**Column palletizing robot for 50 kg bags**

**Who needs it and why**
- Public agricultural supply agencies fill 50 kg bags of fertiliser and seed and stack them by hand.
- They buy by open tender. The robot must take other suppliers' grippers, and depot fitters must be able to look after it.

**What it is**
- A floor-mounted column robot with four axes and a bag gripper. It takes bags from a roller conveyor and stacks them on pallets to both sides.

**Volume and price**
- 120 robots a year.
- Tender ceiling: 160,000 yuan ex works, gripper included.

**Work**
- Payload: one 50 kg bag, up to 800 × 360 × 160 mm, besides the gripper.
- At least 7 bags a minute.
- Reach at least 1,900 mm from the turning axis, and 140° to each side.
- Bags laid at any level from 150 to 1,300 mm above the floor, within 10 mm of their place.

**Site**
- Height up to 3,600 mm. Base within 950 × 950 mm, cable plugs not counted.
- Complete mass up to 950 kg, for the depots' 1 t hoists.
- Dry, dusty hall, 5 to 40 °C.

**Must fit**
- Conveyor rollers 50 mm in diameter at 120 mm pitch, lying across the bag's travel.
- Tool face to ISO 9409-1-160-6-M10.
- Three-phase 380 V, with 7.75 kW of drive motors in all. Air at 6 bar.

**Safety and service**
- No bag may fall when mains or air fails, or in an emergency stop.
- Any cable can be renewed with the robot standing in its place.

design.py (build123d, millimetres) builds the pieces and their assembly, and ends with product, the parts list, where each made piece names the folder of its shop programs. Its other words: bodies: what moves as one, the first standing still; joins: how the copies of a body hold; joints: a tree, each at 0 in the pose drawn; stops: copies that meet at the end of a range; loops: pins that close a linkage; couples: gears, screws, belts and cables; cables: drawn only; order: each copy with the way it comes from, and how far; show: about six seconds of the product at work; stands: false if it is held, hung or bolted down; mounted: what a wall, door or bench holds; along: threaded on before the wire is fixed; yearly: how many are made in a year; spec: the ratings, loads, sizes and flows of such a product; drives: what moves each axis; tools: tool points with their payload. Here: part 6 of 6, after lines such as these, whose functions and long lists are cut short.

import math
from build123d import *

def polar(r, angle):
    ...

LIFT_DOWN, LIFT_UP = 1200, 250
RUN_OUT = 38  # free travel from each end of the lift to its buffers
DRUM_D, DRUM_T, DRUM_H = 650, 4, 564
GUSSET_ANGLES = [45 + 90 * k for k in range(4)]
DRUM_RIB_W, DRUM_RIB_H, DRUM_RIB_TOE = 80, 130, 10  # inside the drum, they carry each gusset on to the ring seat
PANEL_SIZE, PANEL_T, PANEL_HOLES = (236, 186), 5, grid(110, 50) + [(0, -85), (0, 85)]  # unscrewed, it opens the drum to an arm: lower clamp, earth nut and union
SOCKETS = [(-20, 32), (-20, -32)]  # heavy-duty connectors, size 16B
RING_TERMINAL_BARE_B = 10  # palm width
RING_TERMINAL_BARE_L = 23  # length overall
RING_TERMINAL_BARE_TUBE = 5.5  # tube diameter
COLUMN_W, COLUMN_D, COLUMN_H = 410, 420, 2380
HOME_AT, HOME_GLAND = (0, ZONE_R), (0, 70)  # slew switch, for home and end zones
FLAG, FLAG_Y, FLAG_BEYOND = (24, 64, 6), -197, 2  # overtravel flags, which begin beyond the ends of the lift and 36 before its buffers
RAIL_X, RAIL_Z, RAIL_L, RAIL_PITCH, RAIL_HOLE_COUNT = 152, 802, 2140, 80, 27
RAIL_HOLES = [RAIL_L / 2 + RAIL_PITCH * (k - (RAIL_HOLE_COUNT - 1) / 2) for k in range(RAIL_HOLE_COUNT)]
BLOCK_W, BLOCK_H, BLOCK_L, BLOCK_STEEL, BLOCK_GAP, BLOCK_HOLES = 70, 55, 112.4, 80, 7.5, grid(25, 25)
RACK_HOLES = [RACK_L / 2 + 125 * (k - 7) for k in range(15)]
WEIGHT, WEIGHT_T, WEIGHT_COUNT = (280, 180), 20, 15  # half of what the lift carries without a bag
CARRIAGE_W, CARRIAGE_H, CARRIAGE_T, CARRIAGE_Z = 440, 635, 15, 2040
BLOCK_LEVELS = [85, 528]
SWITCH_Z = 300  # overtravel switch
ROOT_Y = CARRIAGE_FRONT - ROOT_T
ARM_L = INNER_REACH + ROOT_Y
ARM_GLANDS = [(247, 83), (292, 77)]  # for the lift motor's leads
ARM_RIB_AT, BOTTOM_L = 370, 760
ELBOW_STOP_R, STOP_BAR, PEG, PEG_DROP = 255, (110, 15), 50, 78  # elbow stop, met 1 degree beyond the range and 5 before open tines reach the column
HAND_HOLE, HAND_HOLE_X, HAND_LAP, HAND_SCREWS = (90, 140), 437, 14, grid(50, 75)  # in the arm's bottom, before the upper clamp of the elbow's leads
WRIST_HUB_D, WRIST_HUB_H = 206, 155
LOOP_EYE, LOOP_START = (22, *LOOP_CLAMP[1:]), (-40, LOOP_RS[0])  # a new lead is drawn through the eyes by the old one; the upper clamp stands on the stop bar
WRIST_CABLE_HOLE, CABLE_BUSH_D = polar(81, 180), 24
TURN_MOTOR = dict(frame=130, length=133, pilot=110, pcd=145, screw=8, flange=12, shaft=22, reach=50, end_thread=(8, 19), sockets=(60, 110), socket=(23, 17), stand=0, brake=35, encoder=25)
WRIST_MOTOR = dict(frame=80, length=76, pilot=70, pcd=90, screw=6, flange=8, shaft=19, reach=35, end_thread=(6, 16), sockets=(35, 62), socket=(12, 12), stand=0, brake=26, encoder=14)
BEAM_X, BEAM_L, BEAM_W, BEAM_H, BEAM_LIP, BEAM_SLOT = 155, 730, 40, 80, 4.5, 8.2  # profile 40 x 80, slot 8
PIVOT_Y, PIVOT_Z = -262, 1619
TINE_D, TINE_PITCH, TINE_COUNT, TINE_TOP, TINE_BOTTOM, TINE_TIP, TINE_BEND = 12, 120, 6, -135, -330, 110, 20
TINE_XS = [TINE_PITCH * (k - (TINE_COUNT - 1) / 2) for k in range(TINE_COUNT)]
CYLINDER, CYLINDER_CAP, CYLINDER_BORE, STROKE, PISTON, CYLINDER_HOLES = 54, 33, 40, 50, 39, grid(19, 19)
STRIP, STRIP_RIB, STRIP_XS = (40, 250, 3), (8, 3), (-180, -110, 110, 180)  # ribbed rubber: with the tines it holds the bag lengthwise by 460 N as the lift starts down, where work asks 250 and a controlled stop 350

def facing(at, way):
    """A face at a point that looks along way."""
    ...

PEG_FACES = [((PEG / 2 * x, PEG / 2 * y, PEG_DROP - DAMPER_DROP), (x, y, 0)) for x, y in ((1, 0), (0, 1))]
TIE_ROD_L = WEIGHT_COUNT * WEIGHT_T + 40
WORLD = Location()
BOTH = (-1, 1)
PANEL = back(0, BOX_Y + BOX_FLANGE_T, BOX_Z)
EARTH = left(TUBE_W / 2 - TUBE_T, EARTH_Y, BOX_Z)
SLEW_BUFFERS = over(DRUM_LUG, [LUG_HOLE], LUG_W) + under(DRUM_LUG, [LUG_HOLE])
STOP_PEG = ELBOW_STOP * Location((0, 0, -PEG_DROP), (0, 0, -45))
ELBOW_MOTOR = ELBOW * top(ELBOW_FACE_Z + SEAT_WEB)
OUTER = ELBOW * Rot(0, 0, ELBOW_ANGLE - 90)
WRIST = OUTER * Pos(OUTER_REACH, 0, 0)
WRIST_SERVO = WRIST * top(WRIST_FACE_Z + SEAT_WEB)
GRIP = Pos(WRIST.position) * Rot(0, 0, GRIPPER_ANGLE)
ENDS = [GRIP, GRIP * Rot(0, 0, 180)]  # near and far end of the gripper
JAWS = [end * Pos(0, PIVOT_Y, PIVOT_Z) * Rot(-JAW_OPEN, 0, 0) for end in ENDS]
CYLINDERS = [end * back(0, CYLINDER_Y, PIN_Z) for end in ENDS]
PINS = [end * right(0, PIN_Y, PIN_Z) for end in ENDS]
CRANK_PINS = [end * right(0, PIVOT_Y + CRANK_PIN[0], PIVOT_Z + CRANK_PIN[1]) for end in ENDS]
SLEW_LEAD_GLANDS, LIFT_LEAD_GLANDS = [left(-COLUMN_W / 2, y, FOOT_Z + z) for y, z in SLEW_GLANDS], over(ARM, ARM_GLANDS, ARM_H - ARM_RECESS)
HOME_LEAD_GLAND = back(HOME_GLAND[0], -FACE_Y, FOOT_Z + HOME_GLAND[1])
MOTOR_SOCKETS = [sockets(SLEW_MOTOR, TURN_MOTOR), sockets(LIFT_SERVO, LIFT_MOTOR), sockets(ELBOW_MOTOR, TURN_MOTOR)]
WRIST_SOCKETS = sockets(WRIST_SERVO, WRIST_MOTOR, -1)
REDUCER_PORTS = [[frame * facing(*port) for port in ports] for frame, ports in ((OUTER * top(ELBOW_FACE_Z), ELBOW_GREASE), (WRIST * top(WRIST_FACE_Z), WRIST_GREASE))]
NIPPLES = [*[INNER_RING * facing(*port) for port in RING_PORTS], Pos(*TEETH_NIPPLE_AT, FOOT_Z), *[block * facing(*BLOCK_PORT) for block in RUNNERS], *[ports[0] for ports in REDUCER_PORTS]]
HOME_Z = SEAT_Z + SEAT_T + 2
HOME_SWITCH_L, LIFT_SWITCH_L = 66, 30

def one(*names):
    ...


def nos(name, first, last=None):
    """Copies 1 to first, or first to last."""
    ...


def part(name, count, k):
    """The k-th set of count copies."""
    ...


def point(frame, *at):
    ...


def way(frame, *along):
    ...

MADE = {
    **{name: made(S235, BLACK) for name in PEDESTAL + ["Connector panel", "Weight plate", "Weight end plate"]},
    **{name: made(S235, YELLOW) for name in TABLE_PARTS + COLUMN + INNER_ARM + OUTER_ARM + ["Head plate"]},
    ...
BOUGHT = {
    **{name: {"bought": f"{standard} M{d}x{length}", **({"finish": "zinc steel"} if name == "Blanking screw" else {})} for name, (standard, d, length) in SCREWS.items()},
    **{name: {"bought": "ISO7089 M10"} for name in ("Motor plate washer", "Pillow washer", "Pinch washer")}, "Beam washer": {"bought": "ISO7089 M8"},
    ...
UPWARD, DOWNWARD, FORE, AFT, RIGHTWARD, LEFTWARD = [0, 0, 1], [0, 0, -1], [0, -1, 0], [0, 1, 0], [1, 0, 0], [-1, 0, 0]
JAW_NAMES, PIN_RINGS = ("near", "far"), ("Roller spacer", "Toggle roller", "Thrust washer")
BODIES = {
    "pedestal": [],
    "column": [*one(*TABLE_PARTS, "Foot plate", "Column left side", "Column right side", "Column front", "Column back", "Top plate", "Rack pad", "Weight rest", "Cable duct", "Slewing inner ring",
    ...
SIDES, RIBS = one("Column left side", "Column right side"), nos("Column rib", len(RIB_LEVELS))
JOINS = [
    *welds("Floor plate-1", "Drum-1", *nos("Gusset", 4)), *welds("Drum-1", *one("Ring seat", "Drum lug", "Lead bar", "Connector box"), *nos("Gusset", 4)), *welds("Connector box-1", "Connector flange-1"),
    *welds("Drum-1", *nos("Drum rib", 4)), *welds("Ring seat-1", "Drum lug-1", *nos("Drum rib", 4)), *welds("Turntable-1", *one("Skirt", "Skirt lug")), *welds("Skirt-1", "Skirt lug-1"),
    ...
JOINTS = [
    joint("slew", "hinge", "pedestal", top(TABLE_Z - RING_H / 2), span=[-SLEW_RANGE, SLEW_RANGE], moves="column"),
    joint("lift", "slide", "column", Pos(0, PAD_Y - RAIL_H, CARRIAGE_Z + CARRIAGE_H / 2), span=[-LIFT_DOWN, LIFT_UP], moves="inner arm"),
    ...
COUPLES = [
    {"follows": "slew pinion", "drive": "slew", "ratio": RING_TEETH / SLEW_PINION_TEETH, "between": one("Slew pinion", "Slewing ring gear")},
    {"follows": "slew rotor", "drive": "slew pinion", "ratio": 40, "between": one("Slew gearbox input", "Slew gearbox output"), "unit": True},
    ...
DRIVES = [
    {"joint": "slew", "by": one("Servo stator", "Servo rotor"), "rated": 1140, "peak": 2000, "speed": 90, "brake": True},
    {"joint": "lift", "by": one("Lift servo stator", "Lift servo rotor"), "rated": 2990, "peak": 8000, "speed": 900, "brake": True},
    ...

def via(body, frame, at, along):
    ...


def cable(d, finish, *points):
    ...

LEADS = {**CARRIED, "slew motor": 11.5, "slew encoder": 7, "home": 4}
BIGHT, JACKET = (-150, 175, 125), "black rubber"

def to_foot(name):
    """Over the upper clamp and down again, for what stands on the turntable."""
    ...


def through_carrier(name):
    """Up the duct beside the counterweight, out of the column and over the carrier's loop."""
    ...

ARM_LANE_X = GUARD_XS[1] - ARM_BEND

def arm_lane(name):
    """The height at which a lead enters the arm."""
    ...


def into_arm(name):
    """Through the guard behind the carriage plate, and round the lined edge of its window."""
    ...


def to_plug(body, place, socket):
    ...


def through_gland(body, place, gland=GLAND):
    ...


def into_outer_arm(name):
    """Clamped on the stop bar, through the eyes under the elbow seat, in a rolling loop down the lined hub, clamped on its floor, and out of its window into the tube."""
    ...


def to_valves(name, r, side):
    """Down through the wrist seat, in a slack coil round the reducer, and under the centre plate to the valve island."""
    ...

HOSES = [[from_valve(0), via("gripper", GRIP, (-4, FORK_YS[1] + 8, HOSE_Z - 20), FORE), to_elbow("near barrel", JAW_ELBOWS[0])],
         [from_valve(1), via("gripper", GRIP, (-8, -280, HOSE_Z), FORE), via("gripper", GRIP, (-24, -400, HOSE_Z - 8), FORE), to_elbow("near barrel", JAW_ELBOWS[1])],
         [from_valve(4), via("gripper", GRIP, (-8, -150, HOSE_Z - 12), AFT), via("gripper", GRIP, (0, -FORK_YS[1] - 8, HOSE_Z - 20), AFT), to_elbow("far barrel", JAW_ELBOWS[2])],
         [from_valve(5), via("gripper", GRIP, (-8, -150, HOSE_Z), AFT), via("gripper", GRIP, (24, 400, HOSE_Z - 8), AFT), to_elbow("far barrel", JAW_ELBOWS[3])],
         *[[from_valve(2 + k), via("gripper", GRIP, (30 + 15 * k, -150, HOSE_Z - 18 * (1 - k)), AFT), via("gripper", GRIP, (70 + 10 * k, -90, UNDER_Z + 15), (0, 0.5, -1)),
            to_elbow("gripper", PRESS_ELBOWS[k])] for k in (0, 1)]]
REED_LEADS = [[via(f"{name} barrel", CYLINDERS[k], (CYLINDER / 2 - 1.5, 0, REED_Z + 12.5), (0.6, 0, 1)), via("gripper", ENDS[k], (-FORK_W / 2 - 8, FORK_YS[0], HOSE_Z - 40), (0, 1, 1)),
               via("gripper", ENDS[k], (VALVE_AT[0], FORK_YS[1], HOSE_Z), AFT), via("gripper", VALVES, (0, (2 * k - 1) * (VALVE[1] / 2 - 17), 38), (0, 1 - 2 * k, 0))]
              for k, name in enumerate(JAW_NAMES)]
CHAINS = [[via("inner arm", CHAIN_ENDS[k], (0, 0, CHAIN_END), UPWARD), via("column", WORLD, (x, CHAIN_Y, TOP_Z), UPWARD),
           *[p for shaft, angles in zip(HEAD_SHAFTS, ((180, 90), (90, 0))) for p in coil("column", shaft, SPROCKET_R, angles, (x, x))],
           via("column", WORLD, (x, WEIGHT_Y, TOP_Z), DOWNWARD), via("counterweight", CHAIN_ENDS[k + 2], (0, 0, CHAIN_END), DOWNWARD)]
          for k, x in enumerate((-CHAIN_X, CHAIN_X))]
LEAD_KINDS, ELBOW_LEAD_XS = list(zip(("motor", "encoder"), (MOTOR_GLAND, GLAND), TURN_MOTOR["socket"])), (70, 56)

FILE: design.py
CABLES = [
    *[cable(LEADS[f"slew {kind}"], JACKET, *to_foot(f"slew {kind}"), *through_gland("column", SLEW_LEAD_GLANDS[k], gland), to_plug("column", MOTOR_SOCKETS[0][k], socket))
      for k, (kind, gland, socket) in enumerate(LEAD_KINDS)],
    cable(LEADS["home"], JACKET, *to_foot("home"), via("column", HOME_LEAD_GLAND, (0, 0, -80), UPWARD), *through_gland("column", HOME_LEAD_GLAND),
          via("column", WORLD, (*HOME_AT, HOME_Z + HOME_SWITCH_L + 4), DOWNWARD)),
    cable(LEADS["overtravel"], JACKET, *through_carrier("overtravel"), via("inner arm", WORLD, (COLUMN_W / 2 + FLAG[2] + 6 + LIFT_SWITCH_L, FLAG_Y, CARRIAGE_Z + SWITCH_Z), LEFTWARD)),
    *[cable(LEADS[f"lift {kind}"], JACKET, *into_arm(f"lift {kind}"), via("inner arm", WORLD, (ARM_GLANDS[k][1], ROOT_Y - ARM_GLANDS[k][0] + 120, arm_lane(f"lift {kind}")), FORE),
            *through_gland("inner arm", LIFT_LEAD_GLANDS[k], gland), to_plug("inner arm", MOTOR_SOCKETS[1][k], socket)) for k, (kind, gland, socket) in enumerate(LEAD_KINDS)],
    *[cable(LEADS[f"elbow {kind}"], JACKET, *into_arm(f"elbow {kind}"), via("inner arm", WORLD, (ARM_LANE_X, ROOT_Y - ARM_RIB_AT, arm_lane(f"elbow {kind}")), FORE),
            via("inner arm", ELBOW_MOTOR, (ELBOW_LEAD_XS[k], 128, TURN_MOTOR["sockets"][k]), FORE), to_plug("inner arm", MOTOR_SOCKETS[2][k], socket)) for k, (kind, _, socket) in enumerate(LEAD_KINDS)],
    *[cable(LEADS[name], JACKET, *into_outer_arm(name), via("outer arm", WRIST_SERVO, (-130, 45, WRIST_MOTOR["sockets"][k]), RIGHTWARD),
            to_plug("outer arm", WRIST_SOCKETS[k], WRIST_MOTOR["socket"][k])) for k, name in enumerate(("wrist motor", "wrist encoder"))],
    cable(LEADS["air"], "black plastic", *to_valves("air", 90, 4.5)), cable(LEADS["gripper"], JACKET, *to_valves("gripper", 81, -4.5)),
    *[cable(6, "black plastic", *hose) for hose in HOSES], *[cable(3, JACKET, *lead) for lead in REED_LEADS],
    cable(4, "green plastic", via("pedestal", PANEL, (SOCKETS[1][0] + 34, SOCKETS[1][1], PANEL_T - 20), DOWNWARD), via("pedestal", EARTH, (130, -40, 70), (0.3, 0, -1)),
          via("pedestal", EARTH, (70, -10, 22), (-1, 0.2, -0.4)), via("pedestal", EARTH, (RING_TERMINAL_BARE_L - RING_TERMINAL_BARE_B / 2, 0, RING_TERMINAL_BARE_TUBE / 2), LEFTWARD)),
    *[cable(14, "blackened steel", *chain) for chain in CHAINS]]  # the two counterweight chains between their end links, on the sprockets' pitch circles


def put(names, toward=UPWARD, travel=60):
    return {"put": [names] if isinstance(names, str) else names, "from": toward, "travel": travel}


def group(name, first, *steps):
    return {"group": name, "steps": [{"put": [first] if isinstance(first, str) else first}, *steps]}


def end_steps(k):
    """One end of the gripper, built on the bench: cross plate, jaw and cylinder."""
    name, end, jaw, barrel = JAW_NAMES[k], ENDS[k], JAWS[k], CYLINDERS[k]
    sides = [way(end, 1, 0, 0), way(end, -1, 0, 0)]
    own = lambda piece, count=1: part(piece, count, k)
    pair = lambda piece, travel: [put(c, side, travel) for c, side in zip(own(piece, 2), sides)]
    return [
        *[group(f"{name} bearing {i + 1}", own("Bearing block", 2)[i], put(own("Jaw bush", 2)[i], sides[i], 40)) for i in (0, 1)],
        *[group(f"{name} hanger {i + 1}", own("Cylinder hanger", 2)[i], put([own("Trunnion bush", 2)[i], own("Hanger bush", 2)[i]], sides[1 - i], 30)) for i in (0, 1)],
        *[group(f"{name} link {i + 1}", own("Toggle link", 2)[i], put(part("Link bush", 2, 2 * k + i), sides[i], 20)) for i in (0, 1)],
        group(f"{name} cylinder", own("Jaw cylinder") + own("Jaw cylinder rod"), put(own("Trunnion flange"), way(barrel, 0, 0, 1), 120), put(own("Trunnion screw", 4), way(barrel, 0, 0, 1), 100),
              put(own("Rod nut"), way(barrel, 0, 0, 1), 40), put(own("Crosshead"), way(barrel, 0, 0, 1), 40), put(own("Air elbow", 2)), put(own("Reed switch"), sides[1], 20)),
        group(f"{name} end", own("Jaw shaft"), put(own("Crank key"), way(jaw, 0, 1, 0), 20), put(own("Crank"), sides[0], 260), put(own("Crank set screw"), way(jaw, 0, 1, 0), 20),
              *[put(f"@{name} link {i + 1}", sides[i], 20) for i in (0, 1)], put(own("Crank pin"), sides[0], 60), put(f"Pin clip-{k + 3}", way(end, 0, -1, 0), 20),
              put(f"@{name} cylinder", UPWARD, 80), *[put(f"@{name} hanger {i + 1}", sides[i], 220) for i in (0, 1)], *[step for ring in PIN_RINGS for step in pair(ring, 40)],
              put(own("Clevis pin"), sides[0], 110), put(own("Pin clip"), way(end, 0, -1, 0), 20),
              *[put(f"@{name} bearing {i + 1}", sides[i], 70) for i in (0, 1)], put(own("Lever key", 2), way(jaw, 0, 1, 0), 20), *pair("Lever", 40), *pair("Lever washer", 20), *pair("Lever screw", 30),
              put(own("Pinch washer", 2), way(jaw, 0, 1, 0), 20), put(own("Pinch screw", 2), way(jaw, 0, 1, 0), 60),
              put(own("Tine bar"), sides[0], 600), put(own("Bar set screw", 2), way(jaw, 0, 0, -1), 20), put(own("Tine", 6), way(jaw, 0, 0, -1), 80), put(own("Tine set screw", 6), way(jaw, 0, 1, 0), 20),
              put(own("Baffle"), way(jaw, 0, 1, 0), 90), put(own("Baffle screw", 4), way(jaw, 0, 1, 0), 30),
              put(own("Cross plate")), put(own("Bearing block screw", 4) + own("Hanger screw", 4)))]


def on_rails(name, covered):
    """The screws or caps that lie under a runner block, or the others."""
    return [f"{name}-{k + 1}" for k, z in enumerate(2 * RAIL_HOLES)
            if covered == any(abs(RAIL_Z + z - CARRIAGE_Z - level) < BLOCK_L / 2 + 10 for level in BLOCK_LEVELS)]


def along(names, places, travel=20):
    """Each copy comes in along its own axis."""
    return [put(name, way(place, 0, 0, 1), travel) for name, place in zip(names, places)]


NUT_WAY = way(GRIP, 0, 1, 0)
ORDER = [
    # weldments, each painted when it is complete
    {"put": ["Floor plate-1"]}, put("Drum-1"), *[put(f"Gusset-{k + 1}", [*polar(1, angle), 0.3], 60) for k, angle in enumerate(GUSSET_ANGLES)], put("Lead bar-1", UPWARD, DRUM_H),
    put(nos("Drum rib", 4), UPWARD, DRUM_RIB_H + 20), put("Ring seat-1"),
    put("Drum lug-1", AFT), put("Connector box-1", AFT), put("Connector flange-1", AFT),
    group("turntable", "Turntable-1", put("Skirt lug-1", DOWNWARD), put("Skirt-1", DOWNWARD, 100), put([*nos("Foot dowel", 2), "Grease nipple-3", "Sight plug-1"]),
          put("Setting bar-1"), put(nos("Setting bar screw", 2))),
    *[group(f"rest jack {k}", f"Rest jack-{k}", put(f"Rest lock nut-{k}")) for k in (1, 2)],
    group("column", "Column front-1", put([*nos("Rail pad", 2), "Rack pad-1", *nos("Buffer seat", 2)], FORE), put(RIBS, AFT),
          group("left side", SIDES[0], put("Weight guide-1", RIGHTWARD)), group("right side", SIDES[1], put(["Weight guide-2", "Cable duct-1"], LEFTWARD), put(nos("Overtravel flag", 2), RIGHTWARD)),
          put("@left side", LEFTWARD, 120), put("@right side", RIGHTWARD, 120), put("Weight rest-1", AFT, 220), put("Foot plate-1", DOWNWARD), put("Top plate-1"),
          put(nos("Apron", 2), FORE, 100), put("Column back-1", AFT), {"put": ["Bundle clamp-2"], "path": [[0, -12, 0], [0, 0, -420]]}, *[put(f"@rest jack {k}", DOWNWARD, 420) for k in (1, 2)]),
    group("carriage", "Carriage plate-1", put([*nos("Stop block", 4)], AFT), put(one("Left cheek", "Right cheek"), AFT),
          put("Chain anchor-1", AFT), put(nos("Anchor screw", 2), FORE), put(nos("Root dowel", 2), FORE),
          put("Corner guard-1", [-1, 1, 0], 40), {"put": ["Lead guard-1"], "path": [[-10, 0, 0], [0, 100, 0]]}, put(nos("Guard screw", 4), AFT, 100)),
    group("inner arm", "Root flange-1", put(nos("Arm side", 2), FORE), put("Root bar-1"), put("Elbow seat-1", FORE, 300), put("Arm rib-1", UPWARD, 330), put("Arm bottom-1", DOWNWARD),
          put("Arm bulkhead-1", UPWARD, 220), put("Stop bar-1", UPWARD, 300), put("Stop peg-1", DOWNWARD), put("Arm nose-1", FORE, 150), put("Arm top-1", UPWARD, 200), put("Nameplate-1", LEFTWARD),
          *along(nos("Elbow buffer", 2), [STOP_PEG * facing(*face) for face in PEG_FACES]), put(["Motor gland-2", "Cable gland-3"]), put("Elbow shaft seal-1", UPWARD, 250),
          {"put": ["Notch guard-1"], "path": [[0, -100, 0], [0, 0, -40]]}, put(nos("Loop eye", 3), DOWNWARD),
          {"put": ["Loop clamp-1"], "path": [[0, 0, 10], [-LOOP_START[1], ARM_L - ELBOW_STOP_R + LOOP_START[0] - HAND_HOLE_X, 0], [0, 0, -80]]}),
    group("outer arm", "Arm tube-1", put("Tube rib-1", way(OUTER, -1, 0, 0), 130),
          group("hub cup", "Hub floor-1", put("Hub core-1"), put("Hub plate-1")), group("elbow hub", "Elbow hub-1", put("@hub cup", DOWNWARD, 140)), group("wrist hub", "Wrist hub-1", put("Wrist seat-1", DOWNWARD), put("Wrist collar-1")),
          put("@elbow hub", way(OUTER, -1, 0, 0), 80), put("@wrist hub", way(OUTER, 1, 0, 0), 100), put("Wrist shaft seal-1", DOWNWARD), put("Loop clamp-2", UPWARD, 160), put("Hub liner-1", UPWARD, 100),
          {"put": ["Cable bush-1"], "path": [[0, 0, 20], way(WRIST, -WRIST_CABLE_HOLE[0], 0, 0), [0, 0, WRIST_HUB_H]]}, put("Cable bush-2", DOWNWARD)),
    group("hood", "Hood wrap-1", put("Hood left side-1", LEFTWARD), put("Hood right side-1", RIGHTWARD)),
    # pedestal and slew
    *along(nos("Slew buffer", 2), SLEW_BUFFERS), *along(nos("Slew buffer screw", 2), SLEW_BUFFERS, 70), put("Earth screw-1", RIGHTWARD, 30),
    *[{"put": [name], "path": [[-30, 0, 0], [0, 80, 0]]} for name in one("Earth lug", "Earth lock washer", "Earth nut")],
    group("connector panel", "Connector panel-1", put(one("Signal socket", "Base socket", "Air union"), AFT), put(nos("Socket screw", 8), AFT)),
    {"put": ["Bundle clamp-1"], "path": [[0, -12, 0], [0, 0, DRUM_H]]},
    group("slewing ring", one("Slewing ring gear", "Slewing inner ring"), *along(nos("Grease nipple", 2), NIPPLES)), put("@slewing ring"), put(nos("Outer ring screw", 20)),
    put("@turntable", UPWARD, 120), put(nos("Inner ring screw", 20)), put("@column", UPWARD, 60), put(nos("Foot screw", 8), UPWARD, 140),
    put("Home switch-1", UPWARD, 80), put("Switch lock nut-1", UPWARD, 20), put(one("Motor gland", "Cable gland"), LEFTWARD), put("Cable gland-2", AFT),
    group("slew drive", one("Slew gearbox", "Slew gearbox output", "Slew gearbox input"), put("Slew motor plate-1", DOWNWARD, 80), put(nos("Slew gearbox screw", 4), DOWNWARD),
          put("Slew pinion-1", DOWNWARD), put("Pinion washer-1", DOWNWARD), put("Pinion screw-1", DOWNWARD)),
    {"put": ["@slew drive"], "path": [[0, 0, 65], [-200, 0, 0]]}, put(nos("Motor plate washer", 4)), put(nos("Motor plate screw", 4)),
    put(one("Servo stator", "Servo rotor", "Servo brake", "Servo encoder"), UPWARD, 70), put(nos("Motor screw", 4), UPWARD, 200), put(one("Motor plug", "Encoder plug"), AFT),
    # lift
    put(nos("Lift buffer", 4), UPWARD, 110), put(nos("Buffer lock nut", 4), UPWARD, 70),
    *[{"put": [f"Rail-{k + 1}", *part("Runner block", 2, k)], "path": [[8 * side, 0, 0], [0, 0, -20], [0, -120, 0]]} for k, side in enumerate(BOTH)],  # its top end goes up behind the head
    *[step for name in ("Rail screw", "Rail cap") for step in (
        put(on_rails(name, False), FORE, 100), {**put(on_rails(name, True), FORE, 100), "aside": {block: [0, 0, -200] for block in nos("Runner block", 4)}})],
    *along(nos("Grease nipple", 4, 7), NIPPLES[3:]),
    put("Rack-1", FORE, 100), put(nos("Rack screw", len(RACK_HOLES)), FORE, 100),
    put("@carriage", FORE, 120), put(nos("Block screw", 16), FORE), put("Overtravel switch-1", RIGHTWARD), put("Switch lock nut-2", RIGHTWARD, 30),
    group("lift drive", one("Lift gearbox", "Lift gearbox flange", "Lift gearbox output", "Lift gearbox input"), put("Lift motor plate-1", AFT, 90), put(nos("Lift gearbox screw", 4), AFT),
          put("Lift pinion-1", AFT), put("Pinion washer-2", AFT), put("Pinion screw-2", AFT)),
    put("@lift drive", FORE, 100), put(nos("Motor plate washer", 5, 8), FORE), put(nos("Motor plate screw", 5, 8), FORE),
    put("Push block-1", FORE), put(nos("Push block screw", 2), FORE), put(nos("Jack screw", 2), RIGHTWARD), put(nos("Jack lock nut", 2), RIGHTWARD, 20),
    put(one("Lift servo stator", "Lift servo rotor", "Lift servo brake", "Lift servo encoder"), FORE, 70), put(nos("Motor screw", 5, 8), FORE, 200), put(["Motor plug-2", "Encoder plug-2"], RIGHTWARD),
    # counterweight and head: the stack is lowered by eye bolts onto the raised jacks of its rest; the slack chains are put on with the carriage at the top of its travel,
    # the carriage goes down and lifts the stack, and the jacks are run down and locked
    *[group(f"chain end {k}", f"Chain end-{k}", put(f"Chain lock nut-{k}", DOWNWARD, 30)) for k in range(1, 5)],
    group("counterweight", "Weight end plate-1", *[put(plate) for plate in nos("Weight plate", WEIGHT_COUNT - 2)], put("Weight end plate-2"), put(nos("Tie rod", 2), UPWARD, TIE_ROD_L),
          put(nos("Tie rod nut", 2), DOWNWARD), put(nos("Tie rod nut", 3, 4)), put(nos("Weight shoe", 2), DOWNWARD), put(nos("Weight shoe", 3, 4)),
          put(nos("Shoe washer", 4), DOWNWARD), put(nos("Shoe washer", 5, 8)), put(nos("Shoe screw", 4), DOWNWARD), put(nos("Shoe screw", 5, 8)), put("@chain end 3"), put("@chain end 4")),
    put("@counterweight", UPWARD, 1760), put("@chain end 1", UPWARD, 25), put("@chain end 2", UPWARD, 25), put("Head plate-1"), put(nos("Head plate screw", 4)),
    *[step for k in (0, 1) for step in (
        group(f"head shaft {k + 1}", f"Head shaft-{k + 1}", put(part("Sprocket key", 2, k), AFT, 20),
              *[put(f"Sprocket-{2 * k + i}", side, 110) for i, side in ((1, RIGHTWARD), (2, LEFTWARD))], put(part("Sprocket set screw", 2, k), AFT, 30),
              *[put([f"Pillow block-{2 * k + i}", f"Pillow block ring-{2 * k + i}"], side) for i, side in ((1, RIGHTWARD), (2, LEFTWARD))],
              put(part("Pillow set screw", 2, k), AFT, 80)),
        put(f"@head shaft {k + 1}"))], put(nos("Pillow washer", 8)), put(nos("Pillow screw", 8)),
    put(one("Edge guard", "Carrier trough", "Carrier bracket"), RIGHTWARD), put(nos("Bracket screw", 5), RIGHTWARD, 160),
    put(["Cable carrier-1", *nos("Carrier end", 2)], UPWARD, 1100), put(nos("Carrier screw", 2), AFT), put(nos("Carrier screw", 3, 4), FORE),
    # arms
    put("@inner arm", FORE, 500), put(nos("Root screw", 8), FORE),
    group("elbow reducer", one("Elbow reducer case", "Elbow reducer output"), put("Elbow O-ring-1", UPWARD, 30), put(["Output dowel-1", "Grease nipple-8", "Drain plug-1"], DOWNWARD)),
    put("@elbow reducer", DOWNWARD, 80), put(nos("Elbow case screw", 16), DOWNWARD),
    group("elbow motor", ["Servo stator-2", "Servo rotor-2", "Servo brake-2", "Servo encoder-2"], put("Elbow reducer input-1", DOWNWARD), put("Elbow draw bolt-1", DOWNWARD)),
    put("@elbow motor", UPWARD, 280), put(nos("Motor screw", 9, 12), UPWARD, 220),
    *[{"put": [plug], "path": [[0, 13, 0], [0, 0, 180]]} for plug in ("Motor plug-3", "Encoder plug-3")],
    put("@outer arm", DOWNWARD, 70), put(nos("Elbow output screw", 12), DOWNWARD, 160),
    group("wrist reducer", one("Wrist reducer case", "Wrist reducer output"), put("Wrist O-ring-1", UPWARD, 30), put("Output dowel-2", DOWNWARD)),
    put("@wrist reducer", DOWNWARD), put(nos("Wrist case screw", 12), DOWNWARD), *along(["Grease nipple-9", "Drain plug-2"], REDUCER_PORTS[1]),
    group("wrist motor", one("Wrist servo stator", "Wrist servo rotor", "Wrist servo brake", "Wrist servo encoder"), put(one("Wrist motor plug", "Wrist encoder plug"), way(WRIST, 0, 1, 0), 20),
          put("Wrist reducer input-1", DOWNWARD), put("Wrist draw bolt-1", DOWNWARD)),
    put("@wrist motor", UPWARD, 210), put(nos("Wrist motor screw", 4), UPWARD, 160), put("Wrist cap-1"), put([*nos("Cap screw", 4), *nos("Blanking screw", 2), "Cap plug-1"]),
    # gripper: built on the bench, and put on as a unit
    put("Tool flange-1", DOWNWARD), put([*nos("Wrist output screw", 8), "Tool dowel-1"], DOWNWARD),
    group("centre plate", "Centre plate-1", put(["Centring ring-1", "Cable bush-3"])),
    group("press", one("Press cylinder", "Press cylinder slide"), put("Bridge plate-1"), put(nos("Press cylinder screw", 4)), put(nos("Air elbow", 5, 6), way(GRIP, 0, -1, 0), 30)),
    group("press plate", "Press plate-1", put(nos("Press strip", len(STRIP_XS)), DOWNWARD)), *end_steps(0), *end_steps(1),
    group("gripper", nos("Beam", 2), *[put(nut, NUT_WAY, BEAM_L) for nut in (f"Slot nut-{k}" for k in (1, 2, 3, 4, 9, 11, 10, 12, 5, 6, 7, 8, 14, 16, 13, 15))],
          put("@centre plate"), put(nos("Beam washer", 4)), put(nos("Beam screw", 4)),
          *[step for k, name in enumerate(("press", *[f"{jaw} end" for jaw in JAW_NAMES])) for step in (
              put(f"@{name}", DOWNWARD), put(part("Beam washer", 4, 1 + k), DOWNWARD, 20), put(part("Beam screw", 4, 1 + k), DOWNWARD, 30))],
          put("@press plate", DOWNWARD), put(nos("Press plate screw", 4), DOWNWARD), put("Valve island-1", UPWARD, 100), put(nos("Valve screw", 2))),
    put("@gripper", DOWNWARD), put(nos("Tool screw", 6), DOWNWARD, 330),
    # covers, once the leads are drawn in
    put("@connector panel", AFT), put(nos("Panel screw", 6), AFT), put(one("Arm cover", "Hub cover"), DOWNWARD), put(nos("Arm cover screw", 4) + nos("Hub cover screw", 3), DOWNWARD),
    put("Hatch cover-1", AFT), put(nos("Hatch screw", 6), AFT), put("@hood", UPWARD, 120), put(nos("Hood screw", 4))]

JAWS_SHUT, JAWS_OPEN = {f"{name} rod": -STROKE for name in JAW_NAMES}, {f"{name} rod": 0 for name in JAW_NAMES}

product = {
    "name": "Four-axis column palletizer with bag gripper",
    "yearly": 120,
    "pieces": {**{name: {"folder": name.lower().replace(" ", "_"), **piece} for name, piece in MADE.items()}, **BOUGHT},
    "bodies": BODIES,
    "joins": JOINS,
    "joints": JOINTS,
    "couples": COUPLES,
    "loops": [loop for k, name in enumerate(JAW_NAMES) for loop in (
        {"between": [f"{name} links", f"{name} jaw"], "at": point(CRANK_PINS[k], 0, 0, 0), "axis": way(PINS[k], 0, 0, 1)},
        {"between": ["gripper", f"{name} rod"], "type": "slot", "at": point(PINS[k], 0, 0, 0), "axis": way(PINS[k], 0, 0, 1), "along": way(PINS[k], 1, 0, 0)})],
    "stops": [{"joint": "lift", "at": -LIFT_DOWN - RUN_OUT, "between": one("Stop block", "Lift buffer")}, {"joint": "lift", "at": LIFT_UP + RUN_OUT, "between": ["Stop block-3", "Lift buffer-3"]}],
    "drives": DRIVES,
    "tools": [{"on": "Centre plate-1", "at": point(GRIP, 0, 0, PIVOT_Z + TINE_BOTTOM), "payload_kg": 50}],  # the bag lies on the tines of both jaws
    "cables": CABLES,
    "order": ORDER,
    "show": [  # takes a bag from the conveyor and lays it on the pallet
        {"move": {"lift": -500}, "seconds": 1},
        {"move": {**JAWS_SHUT, "press plate": 60}, "seconds": 0.5},
        {"move": {"lift": -100, "slew": -25, "elbow": -35}, "seconds": 1.25},
        {"move": {"lift": -750, "slew": -65, "elbow": -95, "wrist": 90}, "seconds": 1.75},
        {"move": {**JAWS_OPEN, "press plate": 0}, "seconds": 0.5},
        {"move": {"lift": 0, "slew": 0, "elbow": 0, "wrist": 0}, "seconds": 1.95}],
    "stands": False,
    "mounted": ["Floor plate-1"],
    "spec": {"grams": 740000,
             "volts": 380, "watts": 7750, "mates": [["Tool flange-1", "PCD 160"]],
             "loads": [{"on": "Centre plate-1", "newtons": 490, "way": DOWNWARD},  # the bag's weight, as both jaws bring it to the arm
                       {"on": "Tine-3", "newtons": 140, "way": way(JAWS[0], 0, 0, -1), "at": point(JAWS[0], TINE_XS[2], TINE_TIP - TINE_BEND, TINE_BOTTOM)},  # bag and press plate on eight tines, as the lift starts
                       {"on": "Baffle-1", "newtons": 350, "way": way(JAWS[0], 0, -1, 0)},  # the bag in a controlled stop
                       {"joint": "near jaw", "newton_metres": 165}]}}
